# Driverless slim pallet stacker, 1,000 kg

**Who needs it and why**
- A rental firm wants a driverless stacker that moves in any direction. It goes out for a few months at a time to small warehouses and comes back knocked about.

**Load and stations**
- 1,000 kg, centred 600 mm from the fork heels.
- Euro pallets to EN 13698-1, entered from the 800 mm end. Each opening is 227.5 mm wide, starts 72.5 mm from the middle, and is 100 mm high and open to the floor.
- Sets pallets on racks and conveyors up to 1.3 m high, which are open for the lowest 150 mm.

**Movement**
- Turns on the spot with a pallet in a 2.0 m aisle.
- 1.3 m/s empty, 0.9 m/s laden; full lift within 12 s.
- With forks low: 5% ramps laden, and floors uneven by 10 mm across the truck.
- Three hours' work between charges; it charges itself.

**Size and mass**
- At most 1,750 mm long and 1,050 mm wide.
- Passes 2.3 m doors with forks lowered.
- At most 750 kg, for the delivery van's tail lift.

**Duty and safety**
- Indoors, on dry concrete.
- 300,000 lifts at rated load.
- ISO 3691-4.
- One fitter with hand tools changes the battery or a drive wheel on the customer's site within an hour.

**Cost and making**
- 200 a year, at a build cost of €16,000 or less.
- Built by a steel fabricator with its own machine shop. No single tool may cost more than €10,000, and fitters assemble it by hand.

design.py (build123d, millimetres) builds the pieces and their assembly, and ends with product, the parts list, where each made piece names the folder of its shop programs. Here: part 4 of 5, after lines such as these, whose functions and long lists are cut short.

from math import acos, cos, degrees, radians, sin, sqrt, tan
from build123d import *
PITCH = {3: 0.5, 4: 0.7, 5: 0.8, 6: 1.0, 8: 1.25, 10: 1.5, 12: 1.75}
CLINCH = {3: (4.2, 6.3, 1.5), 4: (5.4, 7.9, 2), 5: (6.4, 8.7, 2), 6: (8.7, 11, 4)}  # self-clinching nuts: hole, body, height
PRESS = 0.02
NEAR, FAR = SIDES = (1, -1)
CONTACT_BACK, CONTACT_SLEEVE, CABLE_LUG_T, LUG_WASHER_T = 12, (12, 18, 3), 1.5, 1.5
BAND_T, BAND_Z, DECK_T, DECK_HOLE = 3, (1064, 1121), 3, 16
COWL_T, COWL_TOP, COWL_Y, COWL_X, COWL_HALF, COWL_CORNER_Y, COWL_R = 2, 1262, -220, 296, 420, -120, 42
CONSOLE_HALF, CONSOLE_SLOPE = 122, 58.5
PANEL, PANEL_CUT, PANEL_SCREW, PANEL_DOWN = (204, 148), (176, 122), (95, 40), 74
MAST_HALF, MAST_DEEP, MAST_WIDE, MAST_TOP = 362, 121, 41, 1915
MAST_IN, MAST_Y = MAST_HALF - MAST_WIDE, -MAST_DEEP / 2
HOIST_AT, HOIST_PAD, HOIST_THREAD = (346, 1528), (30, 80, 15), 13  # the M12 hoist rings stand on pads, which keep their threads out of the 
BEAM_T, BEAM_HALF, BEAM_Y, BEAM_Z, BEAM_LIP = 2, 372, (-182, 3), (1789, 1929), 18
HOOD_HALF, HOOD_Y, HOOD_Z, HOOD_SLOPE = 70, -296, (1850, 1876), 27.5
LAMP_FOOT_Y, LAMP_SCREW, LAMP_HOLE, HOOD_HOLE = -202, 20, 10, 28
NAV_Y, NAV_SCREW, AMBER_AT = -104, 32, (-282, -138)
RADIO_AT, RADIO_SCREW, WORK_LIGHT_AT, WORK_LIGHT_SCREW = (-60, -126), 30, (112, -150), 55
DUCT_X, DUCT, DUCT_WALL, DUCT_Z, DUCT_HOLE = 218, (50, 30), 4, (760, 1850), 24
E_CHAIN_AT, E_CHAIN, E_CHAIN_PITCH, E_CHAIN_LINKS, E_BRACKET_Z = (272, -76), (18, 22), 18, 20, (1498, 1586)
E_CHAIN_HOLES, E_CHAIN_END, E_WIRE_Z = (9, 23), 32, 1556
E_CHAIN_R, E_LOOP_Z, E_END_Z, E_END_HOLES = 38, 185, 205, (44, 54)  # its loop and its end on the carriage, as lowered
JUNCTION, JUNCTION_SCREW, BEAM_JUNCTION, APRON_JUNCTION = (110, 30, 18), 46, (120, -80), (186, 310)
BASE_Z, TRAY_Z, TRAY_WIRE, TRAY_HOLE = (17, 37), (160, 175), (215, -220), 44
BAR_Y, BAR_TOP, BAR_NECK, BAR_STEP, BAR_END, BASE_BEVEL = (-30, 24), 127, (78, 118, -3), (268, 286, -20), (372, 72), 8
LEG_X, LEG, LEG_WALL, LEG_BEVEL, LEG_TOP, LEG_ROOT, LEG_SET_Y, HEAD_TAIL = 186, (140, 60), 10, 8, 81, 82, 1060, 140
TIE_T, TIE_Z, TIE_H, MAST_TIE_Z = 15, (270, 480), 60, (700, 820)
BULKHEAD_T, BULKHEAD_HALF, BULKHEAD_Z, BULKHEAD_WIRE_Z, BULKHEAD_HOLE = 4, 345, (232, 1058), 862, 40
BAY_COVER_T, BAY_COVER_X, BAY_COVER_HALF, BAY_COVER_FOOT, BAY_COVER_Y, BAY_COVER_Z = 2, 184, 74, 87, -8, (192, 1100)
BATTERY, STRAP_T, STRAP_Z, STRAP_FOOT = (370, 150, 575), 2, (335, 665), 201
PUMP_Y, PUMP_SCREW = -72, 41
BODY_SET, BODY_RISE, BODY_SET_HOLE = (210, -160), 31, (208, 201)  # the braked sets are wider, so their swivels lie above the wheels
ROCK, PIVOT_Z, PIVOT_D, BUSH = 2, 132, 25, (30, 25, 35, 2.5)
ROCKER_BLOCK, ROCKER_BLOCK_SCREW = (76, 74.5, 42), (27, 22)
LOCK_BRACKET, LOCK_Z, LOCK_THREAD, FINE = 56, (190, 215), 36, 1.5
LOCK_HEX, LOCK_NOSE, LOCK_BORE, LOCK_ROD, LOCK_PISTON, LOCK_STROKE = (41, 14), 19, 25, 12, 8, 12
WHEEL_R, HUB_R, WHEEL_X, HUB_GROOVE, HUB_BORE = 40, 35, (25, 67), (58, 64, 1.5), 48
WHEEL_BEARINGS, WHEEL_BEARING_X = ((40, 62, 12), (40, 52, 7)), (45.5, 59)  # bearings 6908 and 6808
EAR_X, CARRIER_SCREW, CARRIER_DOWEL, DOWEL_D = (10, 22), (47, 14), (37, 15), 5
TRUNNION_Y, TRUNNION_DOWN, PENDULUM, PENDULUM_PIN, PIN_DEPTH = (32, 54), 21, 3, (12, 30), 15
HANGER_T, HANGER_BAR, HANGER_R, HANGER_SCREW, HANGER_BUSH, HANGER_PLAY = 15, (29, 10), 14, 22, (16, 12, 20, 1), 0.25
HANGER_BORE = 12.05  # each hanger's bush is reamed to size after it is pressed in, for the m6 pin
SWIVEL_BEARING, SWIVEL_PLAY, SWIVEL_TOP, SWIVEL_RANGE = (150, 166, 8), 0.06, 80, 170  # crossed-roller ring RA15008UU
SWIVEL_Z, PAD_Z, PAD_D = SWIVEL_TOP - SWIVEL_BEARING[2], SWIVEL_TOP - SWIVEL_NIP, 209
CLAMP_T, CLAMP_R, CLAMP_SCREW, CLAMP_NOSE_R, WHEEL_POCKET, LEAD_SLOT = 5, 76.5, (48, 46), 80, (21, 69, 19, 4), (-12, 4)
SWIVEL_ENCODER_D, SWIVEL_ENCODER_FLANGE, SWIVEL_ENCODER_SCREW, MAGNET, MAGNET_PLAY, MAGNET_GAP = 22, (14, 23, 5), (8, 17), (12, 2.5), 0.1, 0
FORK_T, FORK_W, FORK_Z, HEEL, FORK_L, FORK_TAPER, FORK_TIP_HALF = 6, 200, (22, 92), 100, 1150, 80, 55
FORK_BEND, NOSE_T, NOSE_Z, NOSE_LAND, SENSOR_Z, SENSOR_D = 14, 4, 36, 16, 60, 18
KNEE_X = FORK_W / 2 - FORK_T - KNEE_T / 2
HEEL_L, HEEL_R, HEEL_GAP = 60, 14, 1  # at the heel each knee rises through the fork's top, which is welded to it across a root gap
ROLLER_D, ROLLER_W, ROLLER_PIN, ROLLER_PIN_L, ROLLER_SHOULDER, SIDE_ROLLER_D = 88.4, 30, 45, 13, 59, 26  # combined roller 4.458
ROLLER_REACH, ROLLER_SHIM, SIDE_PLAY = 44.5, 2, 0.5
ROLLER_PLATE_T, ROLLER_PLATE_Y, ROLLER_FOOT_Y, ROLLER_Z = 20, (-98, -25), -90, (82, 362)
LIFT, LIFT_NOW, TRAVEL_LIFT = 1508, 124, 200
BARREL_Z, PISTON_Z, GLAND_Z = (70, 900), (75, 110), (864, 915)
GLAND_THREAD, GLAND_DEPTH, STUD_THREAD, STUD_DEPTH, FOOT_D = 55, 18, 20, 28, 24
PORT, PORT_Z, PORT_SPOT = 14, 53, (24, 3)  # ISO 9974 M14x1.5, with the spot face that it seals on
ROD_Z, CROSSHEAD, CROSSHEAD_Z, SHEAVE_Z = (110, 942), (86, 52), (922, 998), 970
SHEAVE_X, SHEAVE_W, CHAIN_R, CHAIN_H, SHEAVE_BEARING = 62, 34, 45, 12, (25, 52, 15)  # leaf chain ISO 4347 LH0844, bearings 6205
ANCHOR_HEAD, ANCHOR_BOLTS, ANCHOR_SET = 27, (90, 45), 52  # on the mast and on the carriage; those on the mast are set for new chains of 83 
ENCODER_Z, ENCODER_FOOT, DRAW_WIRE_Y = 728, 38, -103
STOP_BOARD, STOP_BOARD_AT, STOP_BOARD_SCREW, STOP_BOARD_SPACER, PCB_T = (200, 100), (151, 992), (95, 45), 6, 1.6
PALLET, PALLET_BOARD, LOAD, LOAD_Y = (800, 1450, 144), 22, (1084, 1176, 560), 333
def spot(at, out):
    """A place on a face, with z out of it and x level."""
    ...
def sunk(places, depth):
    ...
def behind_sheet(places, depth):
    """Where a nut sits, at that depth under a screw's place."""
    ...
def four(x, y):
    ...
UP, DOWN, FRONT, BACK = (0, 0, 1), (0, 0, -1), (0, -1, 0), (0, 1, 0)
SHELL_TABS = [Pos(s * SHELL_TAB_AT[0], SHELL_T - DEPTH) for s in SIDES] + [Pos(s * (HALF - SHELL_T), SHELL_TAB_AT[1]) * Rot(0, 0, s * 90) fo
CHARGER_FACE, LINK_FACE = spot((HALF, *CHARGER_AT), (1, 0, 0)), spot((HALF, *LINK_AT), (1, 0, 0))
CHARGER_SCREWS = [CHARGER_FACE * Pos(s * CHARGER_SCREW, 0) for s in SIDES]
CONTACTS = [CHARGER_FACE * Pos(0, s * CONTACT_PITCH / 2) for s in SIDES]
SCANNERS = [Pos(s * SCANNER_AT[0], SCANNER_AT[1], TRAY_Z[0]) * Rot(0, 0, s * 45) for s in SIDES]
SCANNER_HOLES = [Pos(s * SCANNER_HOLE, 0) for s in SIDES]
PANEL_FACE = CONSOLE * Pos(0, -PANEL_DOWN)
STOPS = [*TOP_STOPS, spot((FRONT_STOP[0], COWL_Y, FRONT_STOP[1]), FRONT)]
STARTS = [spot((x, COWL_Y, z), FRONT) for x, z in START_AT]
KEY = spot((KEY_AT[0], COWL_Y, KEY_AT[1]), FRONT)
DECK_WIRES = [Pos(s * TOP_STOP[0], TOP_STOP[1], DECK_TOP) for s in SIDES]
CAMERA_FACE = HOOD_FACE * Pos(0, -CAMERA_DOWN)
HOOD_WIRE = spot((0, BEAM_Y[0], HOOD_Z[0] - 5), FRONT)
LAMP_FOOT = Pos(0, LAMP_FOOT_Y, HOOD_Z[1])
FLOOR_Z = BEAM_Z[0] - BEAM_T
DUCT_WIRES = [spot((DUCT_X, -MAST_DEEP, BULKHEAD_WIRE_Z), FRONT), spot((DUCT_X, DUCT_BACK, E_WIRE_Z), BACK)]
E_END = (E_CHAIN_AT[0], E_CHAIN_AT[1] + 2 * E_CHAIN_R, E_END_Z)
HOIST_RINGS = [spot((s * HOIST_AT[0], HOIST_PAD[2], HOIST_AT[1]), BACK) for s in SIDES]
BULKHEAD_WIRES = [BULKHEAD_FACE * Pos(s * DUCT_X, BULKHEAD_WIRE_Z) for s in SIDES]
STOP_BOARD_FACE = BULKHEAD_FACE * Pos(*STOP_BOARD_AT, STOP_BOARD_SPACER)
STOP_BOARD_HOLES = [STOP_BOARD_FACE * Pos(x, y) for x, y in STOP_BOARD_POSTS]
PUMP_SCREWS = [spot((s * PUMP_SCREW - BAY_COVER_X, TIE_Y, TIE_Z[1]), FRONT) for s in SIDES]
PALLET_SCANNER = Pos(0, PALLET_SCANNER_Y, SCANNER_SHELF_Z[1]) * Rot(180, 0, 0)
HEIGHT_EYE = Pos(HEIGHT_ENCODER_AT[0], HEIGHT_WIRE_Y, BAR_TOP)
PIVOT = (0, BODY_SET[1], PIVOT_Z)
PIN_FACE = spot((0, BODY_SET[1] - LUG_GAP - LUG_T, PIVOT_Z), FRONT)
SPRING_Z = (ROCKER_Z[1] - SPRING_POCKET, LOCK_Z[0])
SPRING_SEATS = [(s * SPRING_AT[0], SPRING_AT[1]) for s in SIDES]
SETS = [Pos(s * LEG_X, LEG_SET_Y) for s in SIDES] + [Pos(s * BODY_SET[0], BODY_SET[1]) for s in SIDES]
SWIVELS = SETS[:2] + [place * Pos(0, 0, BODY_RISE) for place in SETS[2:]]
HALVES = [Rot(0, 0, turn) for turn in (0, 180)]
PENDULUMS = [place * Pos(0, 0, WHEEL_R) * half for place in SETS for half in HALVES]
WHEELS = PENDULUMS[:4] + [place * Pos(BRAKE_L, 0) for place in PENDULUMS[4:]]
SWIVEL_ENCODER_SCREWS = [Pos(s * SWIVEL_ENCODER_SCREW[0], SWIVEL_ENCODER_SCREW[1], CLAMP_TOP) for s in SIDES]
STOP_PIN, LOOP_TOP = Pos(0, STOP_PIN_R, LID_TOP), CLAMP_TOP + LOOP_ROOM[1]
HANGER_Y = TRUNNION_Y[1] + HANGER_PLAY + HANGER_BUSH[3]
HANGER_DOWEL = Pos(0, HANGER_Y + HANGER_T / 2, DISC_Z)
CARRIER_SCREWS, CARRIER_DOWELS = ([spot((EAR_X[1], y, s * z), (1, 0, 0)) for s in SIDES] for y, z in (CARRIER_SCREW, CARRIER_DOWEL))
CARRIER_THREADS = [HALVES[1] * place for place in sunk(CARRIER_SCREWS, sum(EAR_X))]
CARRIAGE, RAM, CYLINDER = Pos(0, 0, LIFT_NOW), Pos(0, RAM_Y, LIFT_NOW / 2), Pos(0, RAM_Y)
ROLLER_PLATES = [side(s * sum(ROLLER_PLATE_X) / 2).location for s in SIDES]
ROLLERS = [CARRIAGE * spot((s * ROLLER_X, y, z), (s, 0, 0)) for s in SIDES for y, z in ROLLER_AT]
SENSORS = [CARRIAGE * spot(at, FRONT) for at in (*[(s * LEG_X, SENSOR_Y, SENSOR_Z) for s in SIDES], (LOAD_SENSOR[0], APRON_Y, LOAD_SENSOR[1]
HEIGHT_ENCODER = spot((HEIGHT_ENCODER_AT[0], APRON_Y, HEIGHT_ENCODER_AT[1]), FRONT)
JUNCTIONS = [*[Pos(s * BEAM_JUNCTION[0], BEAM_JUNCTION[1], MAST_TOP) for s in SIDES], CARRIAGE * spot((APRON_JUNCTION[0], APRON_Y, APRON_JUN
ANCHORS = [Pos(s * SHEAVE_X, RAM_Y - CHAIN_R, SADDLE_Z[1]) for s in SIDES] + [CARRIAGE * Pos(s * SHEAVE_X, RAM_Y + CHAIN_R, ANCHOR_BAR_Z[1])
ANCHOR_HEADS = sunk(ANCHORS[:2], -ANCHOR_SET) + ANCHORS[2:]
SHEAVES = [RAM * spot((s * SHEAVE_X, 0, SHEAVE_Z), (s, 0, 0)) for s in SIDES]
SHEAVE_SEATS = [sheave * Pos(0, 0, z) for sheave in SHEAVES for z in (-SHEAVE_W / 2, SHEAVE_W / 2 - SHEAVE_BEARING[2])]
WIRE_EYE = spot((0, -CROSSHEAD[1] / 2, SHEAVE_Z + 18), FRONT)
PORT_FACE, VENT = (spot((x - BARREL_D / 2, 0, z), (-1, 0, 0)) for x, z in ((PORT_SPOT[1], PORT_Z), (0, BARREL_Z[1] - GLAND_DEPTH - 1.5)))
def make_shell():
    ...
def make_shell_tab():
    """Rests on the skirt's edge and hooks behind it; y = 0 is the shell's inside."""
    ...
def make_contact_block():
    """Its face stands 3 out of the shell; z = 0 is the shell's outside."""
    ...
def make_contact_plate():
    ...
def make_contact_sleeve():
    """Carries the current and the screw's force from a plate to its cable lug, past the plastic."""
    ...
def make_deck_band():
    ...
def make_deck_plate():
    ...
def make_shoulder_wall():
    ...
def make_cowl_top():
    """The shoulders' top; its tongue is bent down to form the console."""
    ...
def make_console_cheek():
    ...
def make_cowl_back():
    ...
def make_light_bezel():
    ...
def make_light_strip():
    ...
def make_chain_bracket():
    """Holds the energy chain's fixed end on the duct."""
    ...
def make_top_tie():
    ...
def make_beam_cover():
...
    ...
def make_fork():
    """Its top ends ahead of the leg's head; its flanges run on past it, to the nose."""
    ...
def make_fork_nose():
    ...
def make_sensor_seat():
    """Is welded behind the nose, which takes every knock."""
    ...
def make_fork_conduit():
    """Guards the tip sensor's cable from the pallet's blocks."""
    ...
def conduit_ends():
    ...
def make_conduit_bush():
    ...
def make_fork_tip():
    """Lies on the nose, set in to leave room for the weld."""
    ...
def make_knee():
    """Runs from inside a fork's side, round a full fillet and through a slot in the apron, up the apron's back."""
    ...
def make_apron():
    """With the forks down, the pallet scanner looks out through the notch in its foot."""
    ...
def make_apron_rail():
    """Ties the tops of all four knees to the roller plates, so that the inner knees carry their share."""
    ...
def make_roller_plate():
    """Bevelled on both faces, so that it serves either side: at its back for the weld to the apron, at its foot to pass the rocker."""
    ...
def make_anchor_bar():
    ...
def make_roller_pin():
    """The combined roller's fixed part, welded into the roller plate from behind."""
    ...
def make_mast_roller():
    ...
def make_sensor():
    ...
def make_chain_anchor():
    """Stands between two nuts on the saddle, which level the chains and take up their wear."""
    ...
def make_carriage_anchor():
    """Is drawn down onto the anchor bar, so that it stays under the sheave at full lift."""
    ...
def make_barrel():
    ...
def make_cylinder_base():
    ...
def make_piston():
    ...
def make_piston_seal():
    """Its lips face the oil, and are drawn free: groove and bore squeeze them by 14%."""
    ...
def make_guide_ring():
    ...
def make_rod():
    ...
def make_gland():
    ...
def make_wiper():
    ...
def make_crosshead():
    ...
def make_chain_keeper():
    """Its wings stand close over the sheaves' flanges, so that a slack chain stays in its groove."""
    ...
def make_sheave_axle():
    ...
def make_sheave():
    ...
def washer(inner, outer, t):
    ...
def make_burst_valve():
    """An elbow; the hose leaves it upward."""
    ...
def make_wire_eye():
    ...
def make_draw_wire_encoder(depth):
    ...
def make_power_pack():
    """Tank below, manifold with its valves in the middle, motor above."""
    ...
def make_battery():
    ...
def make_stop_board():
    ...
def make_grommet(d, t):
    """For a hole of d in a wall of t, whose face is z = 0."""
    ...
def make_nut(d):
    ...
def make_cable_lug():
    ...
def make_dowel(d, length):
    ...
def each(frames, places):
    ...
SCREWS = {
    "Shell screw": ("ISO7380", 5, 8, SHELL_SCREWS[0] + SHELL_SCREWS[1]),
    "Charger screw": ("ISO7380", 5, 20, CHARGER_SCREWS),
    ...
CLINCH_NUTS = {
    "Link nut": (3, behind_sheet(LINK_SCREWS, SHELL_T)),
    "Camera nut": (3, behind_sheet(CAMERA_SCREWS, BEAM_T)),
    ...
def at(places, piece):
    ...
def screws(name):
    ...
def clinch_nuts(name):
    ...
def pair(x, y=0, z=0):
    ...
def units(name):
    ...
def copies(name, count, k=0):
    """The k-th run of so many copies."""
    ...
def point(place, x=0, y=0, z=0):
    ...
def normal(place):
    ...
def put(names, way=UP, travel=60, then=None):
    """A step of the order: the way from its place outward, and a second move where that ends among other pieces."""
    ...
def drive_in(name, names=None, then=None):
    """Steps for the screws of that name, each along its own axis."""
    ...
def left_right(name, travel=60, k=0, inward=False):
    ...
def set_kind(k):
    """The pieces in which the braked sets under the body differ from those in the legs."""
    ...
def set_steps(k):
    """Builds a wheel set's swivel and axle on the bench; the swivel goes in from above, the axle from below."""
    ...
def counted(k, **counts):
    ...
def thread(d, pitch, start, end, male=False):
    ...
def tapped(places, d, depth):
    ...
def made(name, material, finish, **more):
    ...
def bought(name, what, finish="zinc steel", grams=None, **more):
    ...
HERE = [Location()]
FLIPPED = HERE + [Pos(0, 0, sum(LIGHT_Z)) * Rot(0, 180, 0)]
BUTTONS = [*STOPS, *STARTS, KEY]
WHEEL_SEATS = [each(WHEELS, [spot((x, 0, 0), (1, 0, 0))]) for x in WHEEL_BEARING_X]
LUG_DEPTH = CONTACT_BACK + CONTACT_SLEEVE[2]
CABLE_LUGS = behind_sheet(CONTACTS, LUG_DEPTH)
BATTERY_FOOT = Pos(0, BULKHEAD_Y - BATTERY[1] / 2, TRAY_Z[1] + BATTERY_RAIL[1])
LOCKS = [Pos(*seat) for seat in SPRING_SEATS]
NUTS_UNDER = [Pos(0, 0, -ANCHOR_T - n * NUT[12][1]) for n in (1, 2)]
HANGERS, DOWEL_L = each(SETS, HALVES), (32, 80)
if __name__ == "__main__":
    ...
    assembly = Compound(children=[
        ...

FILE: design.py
        *at([*SCANNERS, PALLET_SCANNER], make_scanner()),  # Scanner
        *at(HERE, make_shell()),  # Shell
        *at(SHELL_TABS, make_shell_tab()),  # Shell tab
        *at([CHARGER_FACE], make_contact_block()),  # Contact block
        *at(CONTACTS, make_contact_plate()),  # Contact plate
        *at(CONTACTS, make_contact_sleeve()),  # Contact sleeve
        *at(behind_sheet(CONTACTS, LUG_DEPTH + CABLE_LUG_T), washer(6.4, 14, LUG_WASHER_T)),  # Contact washer
        *at(behind_sheet(CONTACTS, LUG_DEPTH + CABLE_LUG_T + LUG_WASHER_T), make_nut(6)),  # Contact nut
        *at(CABLE_LUGS, make_cable_lug()),  # Cable lug
        *at(behind_sheet(CHARGER_SCREWS, CONTACT_BACK), make_nut(5)),  # Charger nut
        *at([LINK_FACE], make_optical_link()),  # Optical link
        *at(HERE, make_deck_band()),  # Deck band
        *at(HERE, make_deck_plate()),  # Deck plate
        *at(HERE, make_shoulder_wall()),  # Shoulder wall
        *at(HERE, make_cowl_back()),  # Cowl back
        *at(HERE, make_cowl_top()),  # Cowl top
        *at(pair(CONSOLE_HALF - COWL_T / 2), make_console_cheek()),  # Console cheek
        *at(FLIPPED, make_light_bezel()),  # Light bezel
        *at(FLIPPED, make_light_strip()),  # Light strip
        *at([PANEL_FACE], make_touch_panel()),  # Touch panel
        *at(STOPS, make_stop_button()),  # Stop button
        *at(STARTS, make_push_button()),  # Push button
        *at([KEY], make_key_switch()),  # Key switch
        *at([p * Pos(0, 0, -COWL_T) * Rot(180, 0, 0) for p in BUTTONS], make_panel_nut()),  # Panel nut
        *at(HOIST_RINGS, make_hoist_ring()),  # Hoist ring
        *at(HERE, make_chain_bracket()),  # Chain bracket
        *at([Pos(*E_CHAIN_AT, E_BRACKET_Z[0])], make_energy_chain()),  # Energy chain
        *at([CARRIAGE * Pos(*E_END)], make_energy_chain_end()),  # Chain end
        *at(HERE, make_top_tie()),  # Top tie
        *at(HERE, make_beam_cover()),  # Beam cover
        *at(pair(BEAM_HALF - BEAM_T / 2), make_beam_end()),  # Beam end
        *at(HERE, make_beam_floor()),  # Beam floor
        *at(HERE, make_camera_hood()),  # Camera hood
        *at(HERE, make_hood_chin()),  # Hood chin
        *at(pair(HOOD_HALF - BEAM_T / 2), make_hood_cheek()),  # Hood cheek
        *at([CAMERA_FACE], make_depth_camera()),  # Depth camera
        *at([LAMP_FOOT], make_spot_lamp()),  # Spot lamp
        *at([Pos(0, NAV_Y, BEAM_Z[1])], make_navigation_scanner()),  # Navigation scanner
        *at([Pos(0, NAV_Y, BEAM_Z[1])], make_scanner_dome()),  # Scanner dome
        *at([Pos(*AMBER_AT, BEAM_Z[1])], make_amber_lamp()),  # Amber lamp
        *at([Pos(*RADIO_AT, FLOOR_Z)], make_radio()),  # Radio
        *at([Pos(*WORK_LIGHT_AT, FLOOR_Z)], make_work_light()),  # Work light
        *at(HERE, make_bulkhead()),  # Bulkhead
        *at(BULKHEAD_WIRES, make_grommet(BULKHEAD_HOLE, BULKHEAD_T)),  # Grommet
        *at(DECK_WIRES, make_grommet(DECK_HOLE, DECK_T)),  # Deck grommet
        *at(DUCT_WIRES, make_grommet(DUCT_HOLE, DUCT_WALL)),  # Duct grommet
        *at([LAMP_FOOT], make_grommet(LAMP_HOLE, BEAM_T)),  # Hood grommet
        *at([HOOD_WIRE], make_grommet(HOOD_HOLE, BEAM_T)),  # Beam grommet
        *units("Servo drive"),  # Servo drive
        *units("Computer"),  # Computer
        *units("Safety controller"),  # Safety controller
        *units("Network switch"),  # Network switch
        *units("Shunt regulator"),  # Shunt regulator
        *units("DC converter"),  # DC converter
        *units("Contactor"),  # Contactor
        *units("Precharge"),  # Precharge
        *units("Charging contactor"),  # Charging contactor
        *units("Charging socket"),  # Charging socket
        *units("Lock valve"),  # Lock valve
        *units("Fuse holder"),  # Fuse holder
        *units("Fuse block"),  # Fuse block
        *units("Pump controller"),  # Pump controller
        *at([STOP_BOARD_FACE], make_stop_board()),  # Stop board
        *at(sunk(STOP_BOARD_HOLES, STOP_BOARD_SPACER + BULKHEAD_T), washer(3, CLINCH[3][0], STOP_BOARD_SPACER + BULKHEAD_T)),  # Standoff
        *at([BATTERY_FOOT], make_battery()),  # Battery
        *at([Pos(0, 0, z) for z in STRAP_Z], make_battery_strap()),  # Battery strap
        *at([Pos(0, 0, z) for z in STRAP_Z], make_battery_pad()),  # Battery pad
        *at(pair(BAY_COVER_X), make_bay_cover()),  # Bay cover
        *at([Pos(-BAY_COVER_X, PUMP_Y)], make_power_pack()),  # Power pack
        *at([spot((0, -MAST_DEEP, ENCODER_Z), BACK)], make_draw_wire_encoder(27)),  # Draw-wire encoder
        *at([CARRIAGE * HEIGHT_ENCODER], make_draw_wire_encoder(50)),  # Height encoder
        *at(HERE, make_rocker()),  # Rocker
        *at([Pos(0, BODY_SET[1])], make_rocker_block()),  # Rocker block
        *at([spot((0, BODY_SET[1] + s * ROCKER_BLOCK[1] / 2, PIVOT_Z), (0, s, 0)) for s in SIDES], make_bush(PIVOT_D + 2 * PRESS, BUSH)),  # Bush
        *at([PIN_FACE], make_rocker_pin()),  # Rocker pin
        *at([Pos(*seat, SPRING_Z[0]) for seat in SPRING_SEATS], make_spring()),  # Spring
        *at(LOCKS, make_lock_cylinder()),  # Lock cylinder
        *at(LOCKS, make_lock_plunger()),  # Lock plunger
        *at(SWIVELS, make_swivel_disc()),  # Swivel disc
        *at(each(SWIVELS, [Pos(0, 0, SWIVEL_Z)]), inner_ring(SWIVEL_BEARING, 2.5)),  # Swivel bearing inner
        *at(each(SWIVELS, [Pos(0, 0, SWIVEL_Z)]), outer_ring(SWIVEL_BEARING, 2.5, 2.8)),  # Swivel bearing outer
        *at(SWIVELS, make_swivel_clamp()),  # Swivel clamp
        *at(SWIVELS, make_swivel_lid()),  # Swivel lid
        *at(SWIVELS, make_lead_pad()),  # Lead pad
        *at(each(SWIVELS, sunk([STOP_PIN], 10.5)), make_dowel(DOWEL_D, 10)),  # Stop pin
        *at(SWIVELS, make_swivel_encoder()),  # Swivel encoder
        *at(SWIVELS, make_encoder_magnet()),  # Encoder magnet
        *at(HANGERS[:4], make_hanger()),  # Hanger
        *at(HANGERS[4:], make_long_hanger()),  # Long hanger
        *at(each(HANGERS, [spot((0, HANGER_Y, WHEEL_R), FRONT)]), make_bush(HANGER_BORE, HANGER_BUSH)),  # Hanger bush
        *at(each(each(SWIVELS, HALVES), sunk([HANGER_DOWEL], 7)), make_dowel(DOWEL_D, 16)),  # Hanger dowel
        *at(PENDULUMS[:4], make_trunnion()),  # Trunnion
        *at(PENDULUMS[4:], make_wide_trunnion()),  # Wide trunnion
        *at(each(PENDULUMS, [spot((0, TRUNNION_Y[1] - PIN_DEPTH, 0), BACK)]), make_dowel(*PENDULUM_PIN)),  # Pendulum pin
        *at(each(PENDULUMS[:4], sunk(CARRIER_DOWELS, EAR_X[1] + DOWEL_L[0] / 2)), make_dowel(DOWEL_D, DOWEL_L[0])),  # Carrier dowel
        *at(each(PENDULUMS[4:], sunk(CARRIER_DOWELS, EAR_X[1] + DOWEL_L[1] / 2)), make_dowel(DOWEL_D, DOWEL_L[1])),  # Long carrier dowel
        *at(WHEELS[:4], make_module_case()),  # Module
        *at(WHEELS[:4], make_module_output()),  # Module output
        *at(WHEELS[4:], make_module_case(brake=True)),  # Braked module
        *at(WHEELS[4:], make_module_output()),  # Braked module output
        *at(WHEELS, make_snap_ring()),  # Snap ring
        *at(WHEEL_SEATS[0], inner_ring(WHEEL_BEARINGS[0], 3.3)),  # Wheel bearing inner
        *at(WHEEL_SEATS[0], outer_ring(WHEEL_BEARINGS[0], 3.3, 3.3)),  # Wheel bearing outer
        *at(WHEEL_SEATS[1], inner_ring(WHEEL_BEARINGS[1], 2)),  # Small bearing inner
        *at(WHEEL_SEATS[1], outer_ring(WHEEL_BEARINGS[1], 2, 2)),  # Small bearing outer
        *at(WHEELS, make_wheel_hub()),  # Wheel hub
        *at(WHEELS, make_tyre()),  # Tyre
        *at(WHEELS, make_drive_cap()),  # Drive cap
        *at([CARRIAGE], make_apron()),  # Apron
        *at([CARRIAGE], make_apron_rail()),  # Apron rail
        *at(pair(LEG_X, 0, LIFT_NOW), make_fork()),  # Fork
        *at(pair(LEG_X, 0, LIFT_NOW), make_fork_nose()),  # Fork nose
        *at(pair(LEG_X, 0, LIFT_NOW), make_fork_tip()),  # Fork tip
        *at(pair(LEG_X, 0, LIFT_NOW), make_sensor_seat()),  # Sensor seat
        *at(pair(LEG_X, 0, LIFT_NOW), make_fork_conduit()),  # Fork conduit
        *at(conduit_ends(), make_conduit_bush()),  # Conduit bush
        *at(each(pair(LEG_X, 0, LIFT_NOW), pair(KNEE_X)), make_knee()),  # Knee
        *at(each([CARRIAGE], ROLLER_PLATES), make_roller_plate()),  # Roller plate
        *at([CARRIAGE], make_anchor_bar()),  # Anchor bar
        *at(sunk(ROLLERS, ROLLER_SHIM), washer(ROLLER_PIN + 0.15, 55, ROLLER_SHIM)),  # Roller shim
        *at(ROLLERS, make_roller_pin()),  # Roller pin
        *at(ROLLERS, make_mast_roller()),  # Mast roller
        *at(SENSORS, make_sensor()),  # Sensor
        *at(ANCHOR_HEADS[:2], make_chain_anchor()),  # Chain anchor
        *at(ANCHOR_HEADS[2:], make_carriage_anchor()),  # Carriage anchor
        *at(each(ANCHORS[:2], HERE + NUTS_UNDER[:1]) + each(ANCHORS[2:], NUTS_UNDER), make_nut(12)),  # Anchor nut
        *at([CYLINDER], make_barrel()),  # Barrel
        *at([CYLINDER], make_cylinder_base()),  # Cylinder base
        *at([CYLINDER], make_gland()),  # Gland
        *at([CYLINDER], make_wiper()),  # Wiper
        *at([CYLINDER * PORT_FACE], make_burst_valve()),  # Burst valve
        *at([RAM], make_piston()),  # Piston
        *at([RAM], make_piston_seal()),  # Piston seal
        *at([RAM], make_guide_ring()),  # Guide ring
        *at([RAM], make_rod()),  # Rod
        *at([RAM], make_crosshead()),  # Crosshead
        *at([RAM], make_chain_keeper()),  # Chain keeper
        *at([RAM * WIRE_EYE, HEIGHT_EYE], make_wire_eye()),  # Wire eye
        *at([RAM * Pos(0, 0, SHEAVE_Z)], make_sheave_axle()),  # Sheave axle
        *at(sunk(SHEAVES, SHEAVE_X - CROSSHEAD[0] / 2), washer(25.1, 35, SHEAVE_X - (SHEAVE_W + CROSSHEAD[0]) / 2)),  # Sheave spacer
        *at(SHEAVE_SEATS, inner_ring(SHEAVE_BEARING, 4.3)),  # Sheave bearing inner
        *at(SHEAVE_SEATS, outer_ring(SHEAVE_BEARING, 4.3, 4)),  # Sheave bearing outer
        *at(SHEAVES, make_sheave()),  # Sheave
        *at(sunk(SHEAVES, -SHEAVE_W / 2), washer(8.4, 32, 3)),  # Axle washer
        *at(JUNCTIONS[:1], make_junction_box()),  # Junction box
        *at(JUNCTIONS[1:2], make_junction_box()),  # Beam switch
        *at(JUNCTIONS[2:], make_junction_box()),  # Fork module
        *at([CARRIAGE * Pos(0, HEEL + HEEL_R, FORK_Z[1])], make_pallet()),  # Pallet
        *at([CARRIAGE * Pos(0, LOAD_Y, FORK_Z[1] + PALLET_BOARD)], make_load()),  # Load
        *clinch_nuts("Link nut"),  # Link nut
        *clinch_nuts("Camera nut"),  # Camera nut
        *clinch_nuts("Lamp nut"),  # Lamp nut
        *clinch_nuts("Floor nut"),  # Floor nut
        *clinch_nuts("Deck nut"),  # Deck nut
        *clinch_nuts("Band nut"),  # Band nut
        *clinch_nuts("Strap nut"),  # Strap nut
        *screws("Shell screw"),  # Shell screw
        *screws("Charger screw"),  # Charger screw
        *screws("Contact screw"),  # Contact screw
        *screws("Link screw"),  # Link screw
        *screws("Skirt screw"),  # Skirt screw
        *screws("Rail screw"),  # Rail screw
        *screws("Scanner screw"),  # Scanner screw
        *screws("Tray screw"),  # Tray screw
        *screws("Panel screw"),  # Panel screw
        *screws("Deck screw"),  # Deck screw
        *screws("Mast screw"),  # Mast screw
        *screws("Beam screw"),  # Beam screw
        *screws("Navigation screw"),  # Navigation screw
        *screws("Floor screw"),  # Floor screw
        *screws("Radio screw"),  # Radio screw
        *screws("Camera screw"),  # Camera screw
        *screws("Lamp screw"),  # Lamp screw
        *screws("Bracket screw"),  # Bracket screw
        *screws("Chain screw"),  # Chain screw
        *screws("Chain end screw"),  # Chain end screw
        *screws("Bulkhead screw"),  # Bulkhead screw
        *screws("Unit screw"),  # Unit screw
        *screws("Board screw"),  # Board screw
        *screws("Strap screw"),  # Strap screw
        *screws("Bay screw"),  # Bay screw
        *screws("Pump screw"),  # Pump screw
        *screws("Draw-wire screw"),  # Draw-wire screw
        *screws("Saddle screw"),  # Saddle screw
        *screws("Block screw"),  # Block screw
        *screws("Keeper screw"),  # Keeper screw
        *screws("Lid screw"),  # Lid screw
        *screws("Encoder screw"),  # Encoder screw
        *screws("Clamp screw"),  # Clamp screw
        *screws("Hanger screw"),  # Hanger screw
        *screws("Carrier screw"),  # Carrier screw
        *screws("Long carrier screw"),  # Long carrier screw
        *screws("Cap screw"),  # Cap screw
        *screws("Pallet scanner screw"),  # Pallet scanner screw
        *screws("Height encoder screw"),  # Height encoder screw
        *screws("Chain keeper screw"),  # Chain keeper screw
        *screws("Junction screw"),  # Junction screw
        *screws("Apron screw"),  # Apron screw
        *screws("Axle screw"),  # Axle screw
        *screws("Axle set screw"),  # Axle set screw
        *screws("Rod set screw"),  # Rod set screw
    ])

    S355, S235, DC01, C45 = "structural steel S355", "mild steel S235", "steel DC01", "steel C45"
    BLACK, GLOSS, ORANGE, ZINC = "#1a1a1c paint", "#101012 paint", "#ff5200 paint", "zinc steel"
    MODULE = "48 V 300 W 3000 rpm wheel servo module, motor 60 x 44, with two-stage 8:1 reducer and magnetic encoder"
    BRAKED_MODULE = f"{MODULE}, and power-off brake 2.2 N m, 62 x 22, 24 V 8 W"
    MODULE_THREADS = tapped(CARRIER_THREADS, 6, EAR_X[1] - EAR_X[0])
    SWIVEL = "sealed crossed-roller bearing RA15008UU, 150 x 166 x 8"
    LOCK = "threaded-body hydraulic cylinder M36x1.5, bore 25, stroke 24, 250 bar"
    ROLLER = "combined mast roller bearing 4.458, 88.4 x 30, with weld-in pin 45 and eccentric side roller"
    NAVIGATION = "360 degree navigation laser scanner 24 V 10 W"
    PANEL_THREAD = [thread(22, FINE, (0, 0, 0), (0, 0, -16), True)]
    pieces = {}

    for entry in [
        *[made(name, S355, BLACK) for name in ("Base plate", "Cross bar", "Mast gusset", "Scanner shelf", "Hoist pad", "Leg", "Leg head", "Leg gusset", "Fork rest", "Pivot lug", "Keel rib", "Upright", "Far upright", "Low tie", "Pump tie", "Mast tie", "Saddle", "Saddle cap", "Deck shelf", "Top tie", "Rocker", "Apron", "Apron rail", "Fork", "Fork nose", "Fork tip", "Sensor seat", "Knee", "Roller plate", "Anchor bar")],
        *[made(name, S235, BLACK) for name in ("Side wing", "Cable duct", "Chain bracket", "Fork conduit")],
        *[made(name, DC01, GLOSS) for name in ("Deck band", "Deck plate", "Shoulder wall", "Cowl back", "Cowl top", "Console cheek", "Beam cover", "Beam end", "Beam floor", "Camera hood", "Hood chin", "Hood cheek", "Bay cover")],
        made("Skirt", S235, GLOSS),
        made("Tray", S235, GLOSS),
        made("Battery rail", S235, GLOSS),
        made("Lock bracket", S355, BLACK, threads=[thread(LOCK_THREAD, FINE, (0, 0, LOCK_Z[1]), (0, 0, LOCK_Z[0]))]),
        made("Shell", DC01, ORANGE),
        made("Shell tab", S235, ORANGE),
        made("Bumper rail", "aluminium 6063-T6", "aluminium"),
        made("Contact block", "acetal (POM)", "#12903c plastic"),
        made("Contact plate", "copper", "copper"),
        made("Contact sleeve", "copper", "copper"),
        made("Light bezel", "ABS", "#303033 plastic"),
        made("Bulkhead", "galvanised steel DX51D", ZINC),
        made("Battery strap", "galvanised steel DX51D", ZINC),
        made("Stop board", "FR4", "green"),
        made("Rocker block", S355, ZINC),
        made("Rocker pin", "alloy steel 42CrMo4", "steel"),
        made("Spring", "spring steel", "blue paint"),
        made("Swivel disc", "alloy steel 42CrMo4", "blackened steel"),
        made("Swivel clamp", "aluminium 7075-T6", "aluminium"),
        made("Chain keeper", S235, ZINC),
        *[made(name, S355, ZINC) for name in ("Swivel lid", "Hanger", "Long hanger", "Trunnion", "Wide trunnion")],
        made("Wheel hub", C45, "phosphated steel"),
        made("Tyre", "TPU", "#d8661c rubber"),
        made("Drive cap", "alloy steel 42CrMo4", "blackened steel"),
        made("Barrel", S355, BLACK, threads=[thread(GLAND_THREAD, FINE, (0, 0, BARREL_Z[1]), (0, 0, BARREL_Z[1] - GLAND_DEPTH))]),
        made("Cylinder base", S355, BLACK),
        made("Gland", "cast iron", "blackened steel", threads=[thread(GLAND_THREAD, FINE, (0, 0, BARREL_Z[1] - 3), (0, 0, BARREL_Z[1] - GLAND_DEPTH + 1), True)]),
        made("Piston", "ductile iron", "steel", threads=[thread(STUD_THREAD, FINE, (0, 0, PISTON_Z[1] + 3), (0, 0, PISTON_Z[1] + 24), True)]),
        made("Rod", "hardened shaft steel", "chrome", threads=[thread(STUD_THREAD, FINE, (0, 0, ROD_Z[0]), (0, 0, ROD_Z[0] + STUD_DEPTH))]),
        made("Crosshead", S355, ZINC),
        made("Sheave axle", "alloy steel 42CrMo4", "steel"),
        made("Sheave", "alloy steel 42CrMo4", "blackened steel"),
        bought("Safety edge", "pressure-sensitive safety edge 34 x 20, two-channel, cut to length", "#3a3a3c rubber", 600, material="rubber EPDM"),
        bought("Scanner", "270 degree safety laser scanner 24 V 4 W", "#1c7fb0 plastic", 250, threads=tapped(SCANNER_HOLES, 4, 12)),
        bought("Contact nut", "ISO4032 M6", "stainless steel"),
        bought("Cable lug", "tinned copper cable lug 16 mm2, M6", "steel", material="copper"),
        bought("Contact washer", "conical spring washer DIN 6796, 6.4 x 14 x 1.5", "stainless steel"),
        bought("Charger nut", "ISO4032 M5"),
        bought("Optical link", "infrared data link for the charger 24 V", "#cfcac8 plastic", 60),
        bought("Light strip", "silicone LED strip 28 x 4.5, 24 V 4 W", "#b8a496 plastic", 45, material="silicone"),
        bought("Touch panel", "7 inch touch panel 24 V 8 W", "#3c3c40 plastic", 600, threads=tapped([spot((x, y, 0), DOWN) for x, y in four(*PANEL_SCREW)], 4, 7)),
        bought("Stop button", "emergency stop button 22 mm, two NC contacts 24 V 6 A", "#d81418 plastic", 70, threads=PANEL_THREAD),
        bought("Push button", "lit push button 22 mm 24 V", "#c4d8c0 plastic", 40, threads=PANEL_THREAD),
        bought("Key switch", "key switch 22 mm 48 V 6 A", "chrome", 80, threads=PANEL_THREAD),
        bought("Panel nut", "panel nut M22x1.5", "black plastic", 4, threads=[thread(22, FINE, (0, 0, 0), (0, 0, 6))]),
        bought("Hoist ring", "swivel hoist ring M12, 500 kg", "#d8300c paint", 480, threads=[thread(12, PITCH[12], (0, 0, 0), (0, 0, 1 - HOIST_THREAD), True)]),
        bought("Energy chain", f"energy chain 18 x 22 R{E_CHAIN_R}", "#2a2624 plastic", 450, threads=tapped([spot((0, -E_CHAIN[1] / 2 - 1, z), FRONT) for z in E_CHAIN_HOLES], 4, 7)),
        bought("Chain end", "end link with side flange for energy chain 18 x 22", "#2a2624 plastic", 25),
        bought("Depth camera", "depth camera 24 V 6 W", "#262422 plastic", 220),
        bought("Spot lamp", "twin blue LED spot lamp 24 V 10 W", "#3a3640 paint", 620),
        bought("Navigation scanner", NAVIGATION, "#a8acb0 paint", 650, threads=tapped([spot((x, y, 0), DOWN) for x, y in four(NAV_SCREW, NAV_SCREW)], 5, 10)),
        bought("Scanner dome", NAVIGATION, "#c8381c plastic", 150),
        bought("Amber lamp", "amber signal lamp with buzzer 24 V 2 W", "#f0c020 plastic", 50, threads=[thread(12, PITCH[12], (0, 0, 0), (0, 0, -16), True)]),
        bought("Radio", "WLAN client 24 V 5 W", "#8a7a76 plastic", 120, threads=tapped(pair(RADIO_SCREW), 4, 7.5)),
        bought("Work light", "LED work light 24 V 3 W", "#6a625e plastic", 50, threads=tapped(pair(WORK_LIGHT_SCREW), 4, 7.5)),
        *[bought(name, f"grommet {d} x {t}", "black rubber", material="rubber EPDM") for name, d, t in (
            ("Grommet", BULKHEAD_HOLE, BULKHEAD_T), ("Deck grommet", DECK_HOLE, DECK_T), ("Duct grommet", DUCT_HOLE, DUCT_WALL), ("Hood grommet", LAMP_HOLE, BEAM_T), ("Beam grommet", HOOD_HOLE, BEAM_T))],
        bought("Servo drive", "two-axis servo drive 48 V, 2 x 8 A (20 A peak), 24 V logic, CAN, two-channel STO, safe stop, safe speed and brake outputs", "#2c2c30 paint", 650),
        bought("Computer", "fanless navigation computer 24 V 35 W", "aluminium", 1700),
        bought("Safety controller", "two-channel safety controller 24 V 6 W", "#f0c818 plastic", 600),
        bought("Network switch", "Ethernet switch 24 V 4 W, which passes its supply on to its ports", "#40506a paint", 350),
        bought("Shunt regulator", "shunt regulator 56 V 200 W, 3 kW for 1 s", "aluminium", 450),
        bought("DC converter", "DC converter 48 V to 24 V 20 A, 30 A for 5 s", "aluminium", 800),
        bought("Contactor", "DC contactor 48 V 200 A with mirror contact, coil 24 V 0.4 A with suppressor", "black plastic", 480),
        bought("Precharge", "precharge unit 48 V, relay and 47 ohm 50 W resistor", "aluminium", 220),
        bought("Charging contactor", "two-pole DC contactor 48 V 80 A, coil 24 V 0.4 A with suppressor", "black plastic", 420),
        bought("Charging socket", "touch-proof two-pole battery connector 80 V 80 A", "grey plastic", 110),
        bought("Lock valve", "normally closed seat valve 24 V 0.5 A, 250 bar, with position switch and make-up accumulator", ZINC, 750),
        bought("Fuse holder", "fuse holder with fuse 80 V 160 A", "black plastic", 140),
        bought("Fuse block", "fuse block 80 V with minus bar and fuses of 63, 40, 40, 40, 15, 5 and 5 A", "black plastic", 320),
        bought("Pump controller", "pump and valve controller 48 V 120 A, CAN, two-channel enable", "#2c2c30 paint", 900),
        bought("Standoff", "STANDOFF M3x10"),
        bought("Battery", "LiFePO4 battery 48 V 100 Ah with BMS, thermistors and key-switched contactor, steel case with handles", "#30343a paint", 60000),
        bought("Battery pad", "self-adhesive foam strip 36 x 5", "black rubber", material="foam"),
        bought("Power pack", "hydraulic power pack 48 V 2.2 kW, 9.4 l/min, 2.2 l tank, 140 bar relief, holding and proportional lowering valves", "#38404a paint", 17000, threads=tapped([Pos(BAY_COVER_X, -PUMP_Y) * p for p in sunk(PUMP_SCREWS, TIE_T)], 10, 18)),
        bought("Draw-wire encoder", "two-channel absolute safety draw-wire encoder 1 m, 24 V", "aluminium", 180),
        bought("Height encoder", "two-channel absolute safety draw-wire encoder 2 m, 24 V", "aluminium", 300),
        bought("Bush", "flanged bronze bush 25 x 30 x 25", "bronze", material="phosphor bronze"),
        bought("Lock cylinder", LOCK, "blackened steel", 300, threads=[thread(LOCK_THREAD, FINE, (0, 0, LOCK_Z[1]), (0, 0, LOCK_Z[0]), True)]),
        bought("Lock plunger", LOCK, "chrome", 110),
        bought("Swivel bearing inner", SWIVEL, "steel", 85),
        bought("Swivel bearing outer", SWIVEL, "steel", 115),
        bought("Swivel encoder", "on-axis absolute magnetic encoder 22, two channels, CAN, 24 V", "black plastic", 20, threads=tapped(sunk(SWIVEL_ENCODER_SCREWS, CLAMP_T), 3, SWIVEL_ENCODER_FLANGE[2])),
        bought("Encoder magnet", "encoder magnet in a brass holder 12 x 2.5", "brass", 2),
        bought("Lead pad", "self-adhesive foam strip 5.5 x 6", "black rubber", material="foam"),
        bought("Conduit bush", "rubber sleeve grommet 3.2 x 4 x 6", "black rubber", material="rubber"),
        bought("Stop pin", "ISO2338 5x10"),
        bought("Hanger bush", "flanged bronze bush 12 x 16 x 12", "bronze", material="phosphor bronze"),
        bought("Pendulum pin", "hardened dowel pin ISO 8734 12 x 30", "steel", material="bearing steel 100Cr6"),
        bought("Hanger dowel", "ISO2338 5x16"),
        *[bought(name, f"ISO2338 5x{length}") for name, length in zip(("Carrier dowel", "Long carrier dowel"), DOWEL_L)],
        bought("Module", MODULE, "#26262a paint", 950, threads=MODULE_THREADS),
        bought("Module output", MODULE, "steel", 18),
        bought("Braked module", BRAKED_MODULE, "#26262a paint", 1330, threads=MODULE_THREADS),
        bought("Braked module output", BRAKED_MODULE, "steel", 18),
        bought("Wheel bearing inner", "ball bearing 6908-2RS, 40 x 62 x 12", "steel", 42),
        bought("Wheel bearing outer", "ball bearing 6908-2RS, 40 x 62 x 12", "steel", 68),
        bought("Small bearing inner", "ball bearing 6808-2RS, 40 x 52 x 7", "steel", 14),
        bought("Small bearing outer", "ball bearing 6808-2RS, 40 x 52 x 7", "steel", 19),
        bought("Snap ring", "snap ring SW 40 for shafts, 38.5 x 43 x 1.5", "blackened steel", material="spring steel", flexible=True),
        bought("Roller shim", "shim ring DIN 988 45 x 55, picked to suit, 2 thick", "steel"),
        bought("Roller pin", ROLLER, "steel", 850, material=S355),
        bought("Mast roller", ROLLER, "steel", 770),
        bought("Sensor", "photoelectric sensor M18 24 V", "#c8a020 plastic", 30, threads=[thread(SENSOR_D, 1, (0, 0, 0), (0, 0, -6), True)]),
        *[bought(name, f"anchor bolt M12 x {length} for leaf chain LH0844", ZINC, grams, threads=[thread(12, PITCH[12], (0, 0, 0), (0, 0, -length), True)])
          for name, length, grams in zip(("Chain anchor", "Carriage anchor"), ANCHOR_BOLTS, (120, 85))],
        bought("Anchor nut", "ISO4032 M12"),
        bought("Wiper", "rod wiper 40 x 48", "#1858a8 rubber", material="rubber NBR"),
        bought("Piston seal", "piston lip seal 50 x 40 x 7", "#1858a8 rubber", material="rubber NBR"),
        bought("Guide ring", "PTFE-bronze guide tape 9.7 x 2.5, cut to length", "#7a5a38 plastic", material="PTFE"),
        bought("Burst valve", "hose-burst valve elbow M14x1.5 with face seal, 250 bar", ZINC, 110, threads=[thread(PORT, FINE, (0, 0, 0), (0, 0, -11), True)]),
        bought("Wire eye", "draw-wire eye M5", ZINC, 12, threads=[thread(5, PITCH[5], (0, 0, 0), (0, 0, -8), True)]),
        bought("Sheave spacer", "support washer DIN 988 25 x 35 x 2", "steel"),
        bought("Sheave bearing inner", "BEARING 6205", "steel"),
        bought("Sheave bearing outer", "BEARING 6205", "steel"),
        bought("Axle washer", "wide washer 8.4 x 32 x 3"),
        bought("Junction box", "sensor distributor box, 6 x M8, 24 V", "#e0b818 plastic", 90, threads=tapped(pair(JUNCTION_SCREW), 4, 10)),
        bought("Beam switch", "Ethernet switch, 5 x M8 and supply, 24 V 3 W, which passes its supply on to its ports", "#40506a paint", 130, threads=tapped(pair(JUNCTION_SCREW), 4, 10)),
        bought("Fork module", "safe input module, 6 x M8, 24 V, on the safety controller's bus", "#f0c818 plastic", 130, threads=tapped(pair(JUNCTION_SCREW), 4, 10)),
        bought("Pallet", "display pallet 800 x 1450", "pine", 24000, prop=True, material="pine"),
        bought("Load", "display box", "white paint", prop=True, material="MDF"),
        *[bought(name, f"{standard} M{d}x{length}", "blackened steel") for name, (standard, d, length, _) in SCREWS.items()],
        bought("Contact screw", "ISO10642 M6x30", "stainless steel"),
        *[bought(name, f"CLINCH M{d}") for name, (d, _) in CLINCH_NUTS.items()],
    ]:
        pieces.update(entry)

    def fixed_half(k):
        return counted(k, Swivel_bearing_outer=1, Swivel_lid=1, Lid_screw=4, Lead_pad=1, Stop_pin=1, Encoder_magnet=1)

    SET_NAMES = ["near leg", "far leg", "near body", "far body"]
    WHEEL_NAMES = [f"{name} wheel {n}" for name in SET_NAMES for n in (1, 2)]
    KINDS = [set_kind(k) for k in range(4)]
    MODULES, OUTPUTS, TRUNNIONS, HUNG = ([copy for kind in KINDS for copy in kind[role]] for role in ("Module", "Module output", "Trunnion", "Hanger"))
    bodies = {
        "chassis": ["Base plate-1"],
        "rocker": counted(0, Rocker=1, Rocker_block=1, Bush=2, Block_screw=4) + fixed_half(2) + fixed_half(3),
        "carriage": counted(0, Apron=1, Apron_rail=1, Fork=2, Fork_nose=2, Fork_tip=2, Sensor_seat=2, Fork_conduit=2, Conduit_bush=4, Knee=4, Roller_plate=2, Anchor_bar=1, Roller_shim=4, Roller_pin=4, Sensor=3, Fork_module=1, Height_encoder=1, Height_encoder_screw=2, Apron_screw=2, Chain_end=1, Chain_end_screw=2, Carriage_anchor=2, Pallet=1, Load=1) + counted(1, Anchor_nut=4),
        "ram": counted(0, Piston=1, Piston_seal=1, Guide_ring=1, Rod=1, Crosshead=1, Chain_keeper=1, Chain_keeper_screw=2, Wire_eye=1, Sheave_axle=1, Sheave_spacer=2, Sheave_bearing_inner=4, Axle_washer=2, Axle_screw=2, Axle_set_screw=1, Rod_set_screw=1),
        **{f"sheave {k + 1}": counted(k, Sheave=1, Sheave_bearing_outer=2) for k in range(2)},
        **{f"roller {k + 1}": counted(k, Mast_roller=1) for k in range(4)},
        **{f"lock {k + 1}": counted(k, Lock_plunger=1) for k in range(2)},
        **{f"{name} set": counted(k, Swivel_disc=1, Swivel_bearing_inner=1, Swivel_clamp=1, Clamp_screw=4, Swivel_encoder=1, Encoder_screw=2, Hanger_bush=2, Hanger_dowel=2, Hanger_screw=4) + KINDS[k]["Hanger"] for k, name in enumerate(SET_NAMES)},
        **{f"{name} axle": counted(k, Pendulum_pin=2, Snap_ring=2, Wheel_bearing_inner=2, Small_bearing_inner=2) + [copy for role in ("Module", "Trunnion", "Carrier dowel", "Carrier screw") for copy in KINDS[k][role]] for k, name in enumerate(SET_NAMES)},
        **{name: counted(k, Wheel_hub=1, Tyre=1, Drive_cap=1, Cap_screw=3, Wheel_bearing_outer=1, Small_bearing_outer=1) + [OUTPUTS[k]] for k, name in enumerate(WHEEL_NAMES)},
    }

    UPRIGHTS = ["Upright-1", "Far upright-1"]
    ROLLER_PINS = [(pin, f"Roller plate-{k + 1}") for k in range(2) for pin in copies("Roller pin", 2, k)]
    NUT_SHEETS = {"Link nut": "Shell-1", "Camera nut": "Hood chin-1", "Lamp nut": "Camera hood-1", "Floor nut": "Beam cover-1", "Deck nut": "Deck plate-1", "Band nut": "Deck band-1", "Strap nut": "Bulkhead-1"}
    welds = [  # MAG fillets on the frame and the carriage, full butt welds with ground toes at the legs' roots, bevel welds along the cross bar and the roller plates, ground TIG seams on the covers
        ("Cross bar-1", "Base plate-1"), ("Saddle-1", "Mast tie-1"), ("Cable duct-1", "Mast tie-1"), ("Cable duct-1", "Deck shelf-1"), ("Tray-1", "Skirt-1"),
        *[(upright, other) for upright in UPRIGHTS for other in ("Base plate-1", "Cross bar-1", "Low tie-1", "Pump tie-1", "Mast tie-1", "Deck shelf-1")],
        *zip(copies("Side wing", 2), UPRIGHTS), *zip(copies("Lock bracket", 2), UPRIGHTS), *[(rail, "Tray-1") for rail in copies("Battery rail", 2)], *zip(copies("Leg head", 2), copies("Leg", 2)),
        *[(name, "Cross bar-1") for name in counted(0, Leg=2, Mast_gusset=2, Scanner_shelf=1)], *zip(copies("Mast gusset", 2), UPRIGHTS), *zip(copies("Hoist pad", 2), UPRIGHTS),
        *[(gusset, f"{other}-{k + 1}") for k in range(2) for gusset in copies("Leg gusset", 2, k) for other in ("Leg", "Leg head")],
        *zip(copies("Fork rest", 2), copies("Leg", 2)), *ROLLER_PINS,
        *[(lug, "Base plate-1") for lug in copies("Pivot lug", 2)],
        *[(rib, other) for rib in copies("Keel rib", 2) for other in ("Base plate-1", "Pivot lug-1", "Cross bar-1")],
        *[(name, "Deck plate-1") for name in ("Deck band-1", "Shoulder wall-1", "Cowl back-1", *copies("Console cheek", 2))],
        *[(name, "Cowl top-1") for name in ("Shoulder wall-1", "Cowl back-1", *copies("Console cheek", 2))],
        *[(name, "Beam cover-1") for name in ("Camera hood-1", *copies("Beam end", 2))], *[(cheek, sheet) for cheek in copies("Hood cheek", 2) for sheet in ("Camera hood-1", "Hood chin-1")],
        *[(name, "Apron-1") for name in counted(0, Fork=2, Knee=4, Roller_plate=2, Anchor_bar=1, Apron_rail=1)],
        *[(name, "Apron rail-1") for name in counted(0, Knee=4, Roller_plate=2)],
        *[(knee, f"Fork-{k + 1}") for k in range(2) for knee in copies("Knee", 2, k)], *[weld for other in ("Fork", "Fork tip", "Sensor seat") for weld in zip(copies("Fork nose", 2), copies(other, 2))],
        ("Anchor bar-1", "Knee-2"), ("Anchor bar-1", "Knee-3"), ("Cylinder base-1", "Barrel-1"), *[(tab, "Shell-1") for tab in copies("Shell tab", 4)],
    ]
    presses = [
        *[(bush, "Rocker block-1") for bush in copies("Bush", 2)], *[(standoff, "Bulkhead-1") for standoff in copies("Standoff", 6)],
        *zip(copies("Hanger bush", 8), HUNG), *zip(copies("Pendulum pin", 8), TRUNNIONS),
        *[(dowel, kind["Trunnion"][i // 2]) for kind in KINDS for i, dowel in enumerate(kind["Carrier dowel"])],
        *[(nut, sheet) for name, sheet in NUT_SHEETS.items() for nut in copies(name, len(CLINCH_NUTS[name][1]))],
        *[(dowel, f"Swivel disc-{k + 1}") for k in range(4) for dowel in copies("Hanger dowel", 2, k)],
        *[fit for name in ("Wheel bearing outer", "Small bearing outer") for fit in zip(copies(name, 8), copies("Wheel hub", 8))],
        *zip(copies("Stop pin", 4), copies("Swivel lid", 4)), *[(bush, f"Fork conduit-{k + 1}") for k in range(2) for bush in copies("Conduit bush", 2, k)],
        *[(ring, f"Sheave-{k + 1}") for k in range(2) for ring in copies("Sheave bearing outer", 2, k)],
    ]
    joins = [
        *[[a, b, "weld"] for a, b in welds], *[[a, b, "press"] for a, b in presses],
        *[[a, b, "overmould"] for a, b in zip(copies("Tyre", 8), copies("Wheel hub", 8))],
        *[[a, b, "glue"] for a, b in zip(counted(0, Battery_pad=2, Encoder_magnet=4, Lead_pad=4), counted(0, Battery_strap=2, Swivel_lid=4, Leg_head=2) + ["Rocker-1"] * 2)],
        *[[a, b, "solder"] for a, b in zip(copies("Fork conduit", 2), copies("Fork", 2))],  # brazed with the torch
        *[[a, b, "snap"] for a, b in zip(copies("Snap ring", 8), MODULES)],
        *[[a, "Shoulder wall-1", "glue"] for a in counted(0, Light_bezel=2, Light_strip=2)],
        ["Safety edge-1", "Bumper rail-1", "snap"], ["Saddle cap-1", "Barrel-1", "clamp"],
        ["Pallet-1", "Fork-1", "rests"], ["Pallet-1", "Fork-2", "rests"], ["Load-1", "Pallet-1", "rests"],
    ]

    X = [1, 0, 0]
    joints = [
        {"name": "ram", "type": "slide", "on": "chassis", "moves": "ram", "at": point(RAM, z=ROD_Z[0]), "axis": UP, "range": [-LIFT_NOW / 2, (LIFT - LIFT_NOW) / 2]},
        {"name": "lift", "type": "slide", "on": "chassis", "moves": "carriage", "at": point(CARRIAGE, 0, MAST_Y, sum(ROLLER_Z) / 2), "axis": UP, "range": [-LIFT_NOW, LIFT - LIFT_NOW]},
        {"name": "rocker", "type": "hinge", "on": "chassis", "moves": "rocker", "at": PIVOT, "axis": BACK, "range": [-ROCK, ROCK]},  # it follows uneven floors
        *[{"name": f"lock {k + 1}", "type": "slide", "on": "chassis", "moves": f"lock {k + 1}", "at": [*seat, LOCK_Z[0]], "axis": UP, "range": [-LOCK_STROKE, LOCK_STROKE]} for k, seat in enumerate(SPRING_SEATS)],
        *[{"name": f"sheave {k + 1}", "type": "hinge", "on": "ram", "moves": f"sheave {k + 1}", "at": point(place), "axis": X} for k, place in enumerate(SHEAVES)],
        *[{"name": f"roller {k + 1}", "type": "hinge", "on": "carriage", "moves": f"roller {k + 1}", "at": point(place, z=ROLLER_REACH - ROLLER_W / 2), "axis": X} for k, place in enumerate(ROLLERS)],
        # The wheels run both ways, so half its range gives every heading; its stops keep the leads from winding up
        *[{"name": f"{name} swivel", "type": "hinge", "on": "chassis" if k < 2 else "rocker", "moves": f"{name} set", "at": point(SWIVELS[k], z=SWIVEL_TOP - 4), "axis": UP, "range": [-SWIVEL_RANGE, SWIVEL_RANGE]} for k, name in enumerate(SET_NAMES)],
        # The pendulum axles keep both wheels of a set on the floor, with equal loads
        *[{"name": f"{name} pendulum", "type": "hinge", "on": f"{name} set", "moves": f"{name} axle", "at": point(SETS[k], z=WHEEL_R), "axis": BACK, "range": [-PENDULUM, PENDULUM]} for k, name in enumerate(SET_NAMES)],
        *[{"name": name, "type": "hinge", "on": f"{SET_NAMES[k // 2]} axle", "moves": name, "at": point(WHEELS[k], sum(WHEEL_X) / 2), "axis": X} for k, name in enumerate(WHEEL_NAMES)],
    ]
    stops = [
        {"joint": "ram", "at": -LIFT_NOW / 2, "between": ["Piston-1", "Cylinder base-1"]}, {"joint": "ram", "at": (LIFT - LIFT_NOW) / 2, "between": ["Piston-1", "Gland-1"]},
        {"joint": "lift", "at": -LIFT_NOW, "between": ["Roller plate-1", "Cross bar-1"]}, {"joint": "lift", "at": LIFT - LIFT_NOW, "between": ["Roller plate-1", "Top tie-1"]},
        {"joint": "rocker", "at": -ROCK, "between": ["Rocker-1", "Lock cylinder-1"]}, {"joint": "rocker", "at": ROCK, "between": ["Rocker-1", "Lock cylinder-2"]},
        *[{"joint": f"lock {n}", "at": s * LOCK_STROKE, "between": [f"Lock plunger-{n}", f"Lock cylinder-{n}"]} for n in (1, 2) for s in SIDES],
        *[{"joint": f"{name} pendulum", "at": -s * PENDULUM, "between": [MODULES[2 * k + i] if k < 2 else TRUNNIONS[2 * k], f"Swivel disc-{k + 1}"]} for k, name in enumerate(SET_NAMES) for i, s in enumerate(SIDES)],
        *[{"joint": f"{name} swivel", "at": s * SWIVEL_RANGE, "between": [f"Swivel clamp-{k + 1}", f"Stop pin-{k + 1}"]} for k, name in enumerate(SET_NAMES) for s in SIDES],
    ]

    sheave_steps = [{"group": f"sheave {k + 1}", "steps": [{"put": [f"Sheave-{k + 1}"]}, *[put([f"Sheave bearing inner-{2 * k + i}", f"Sheave bearing outer-{2 * k + i}"], (s * way, 0, 0), 20) for i, way in ((1, -1), (2, 1))]]} for k, s in enumerate(SIDES)]
    anchor_steps = [
        *[{"group": f"anchor {n}", "steps": [{"put": [f"Chain anchor-{n}"]}, put(f"Anchor nut-{2 * n - 1}", DOWN, 60)]} for n in (1, 2)],
        *[put(f"@anchor {n}", UP, 50) for n in (1, 2)], put(["Anchor nut-2", "Anchor nut-4"], DOWN, 30)]
    order = [
        {"put": ["Base plate-1"]}, put("Pivot lug-1"), put("Pivot lug-2"), put("Upright"), put("Far upright"), put("Cross bar", BACK), put(copies("Keel rib", 2), UP, 100),
        put([*copies("Mast gusset", 2), *copies("Hoist pad", 2), "Scanner shelf"], BACK),
        put(copies("Leg", 2), BACK), put(copies("Leg head", 2), BACK), put(copies("Leg gusset", 4), DOWN), put(copies("Fork rest", 2)),
        put(["Low tie", "Pump tie", "Mast tie"], FRONT), put("Saddle", BACK), put("Deck shelf", FRONT, 130),
        put("Cable duct", BACK), *left_right("Side wing"), put(copies("Lock bracket", 2), FRONT),
        *set_steps(0), *set_steps(1),
        {"group": "rocker", "steps": [
            {"group": "block", "steps": [{"put": ["Rocker block-1"]}, put("Bush-1", BACK, 30), put("Bush-2", FRONT, 30)]},
            {"put": ["Rocker-1"]}, put("@block"), *drive_in("Block screw"), *set_steps(2), *set_steps(3)]},
        {"put": ["@rocker"], "path": [[0, 0, 76], [0, -300, 0]]}, put("Rocker pin", FRONT, 130), *drive_in("Keeper screw"),
        {"group": "skirt", "steps": [{"put": ["Tray-1"]}, put(copies("Battery rail", 2)), put("Skirt", FRONT, 320), put(copies("Scanner", 2), DOWN, 160), *drive_in("Scanner screw")]},
        put("@skirt", FRONT, 330), *drive_in("Skirt screw"), *drive_in("Tray screw", then=(0, -220, 90)),
        put(copies("Spring", 2), UP, 130, (0, -200, 0)), *[put([f"Lock cylinder-{n}", f"Lock plunger-{n}"], UP, 125, (0, -200, 0)) for n in (1, 2)],
        put("Draw-wire encoder", BACK), *drive_in("Draw-wire screw"), *anchor_steps, put(["Wire eye-2", "Scanner-3"]), *drive_in("Pallet scanner screw"),
        {"group": "cylinder", "steps": [
            {"group": "piston", "steps": [{"put": ["Piston-1"]}, put("Piston seal", DOWN, 20), {"put": ["Guide ring-1"], "in_place": "wound"}, put("Rod", UP, 30)]},
            {"group": "gland", "steps": [{"put": ["Gland-1"]}, put("Wiper", UP, 15)]},
            {"put": ["Barrel-1"]}, put("Cylinder base", DOWN, 20), put("@piston", UP, 780), put("@gland", UP, 150), put("Burst valve", (-1, 0, 0), 20)]},
        put("@cylinder", UP, BAR_TOP - BASE_Z[0], (0, 200, 0)), put("Saddle cap", BACK), *drive_in("Saddle screw"),
        put("Power pack", BACK, 140), *drive_in("Pump screw"), put(copies("Bay cover", 2), BACK, 130), *drive_in("Bay screw"),
        {"group": "carriage", "steps": [
            {"put": ["Apron-1"]}, put("Anchor bar", FRONT), put(copies("Roller plate", 2), FRONT),  # the plates are welded from both sides before the knees go in
            put(copies("Knee", 4), DOWN, 600), put("Apron rail", FRONT),
            put(copies("Fork", 2), BACK, 350), put(copies("Fork nose", 2), BACK), put(copies("Sensor seat", 2), FRONT, 20), put(copies("Fork tip", 2)), put(copies("Fork conduit", 2)),
            *[put(f"{name}-{k + 1}", normal(place), 30) for name in ("Roller shim", "Roller pin", "Mast roller") for k, place in enumerate(ROLLERS)],  # the rollers are off while their pins are welded
            *[put(f"Conduit bush-{k + 1}", normal(place), 8) for k, place in enumerate(conduit_ends())],
            put(copies("Sensor", 3), FRONT, 15), put(["Fork module", "Height encoder"], FRONT), *drive_in("Apron screw"), *drive_in("Height encoder screw"),
            put("Chain end", (-1, 0, 0), 20), *drive_in("Chain end screw"),
            put(copies("Carriage anchor", 2), UP, 50), *[put([f"Anchor nut-{n}", f"Anchor nut-{n + 2}"], DOWN, 30) for n in (5, 6)]]},
        put("@carriage", UP, 1800),
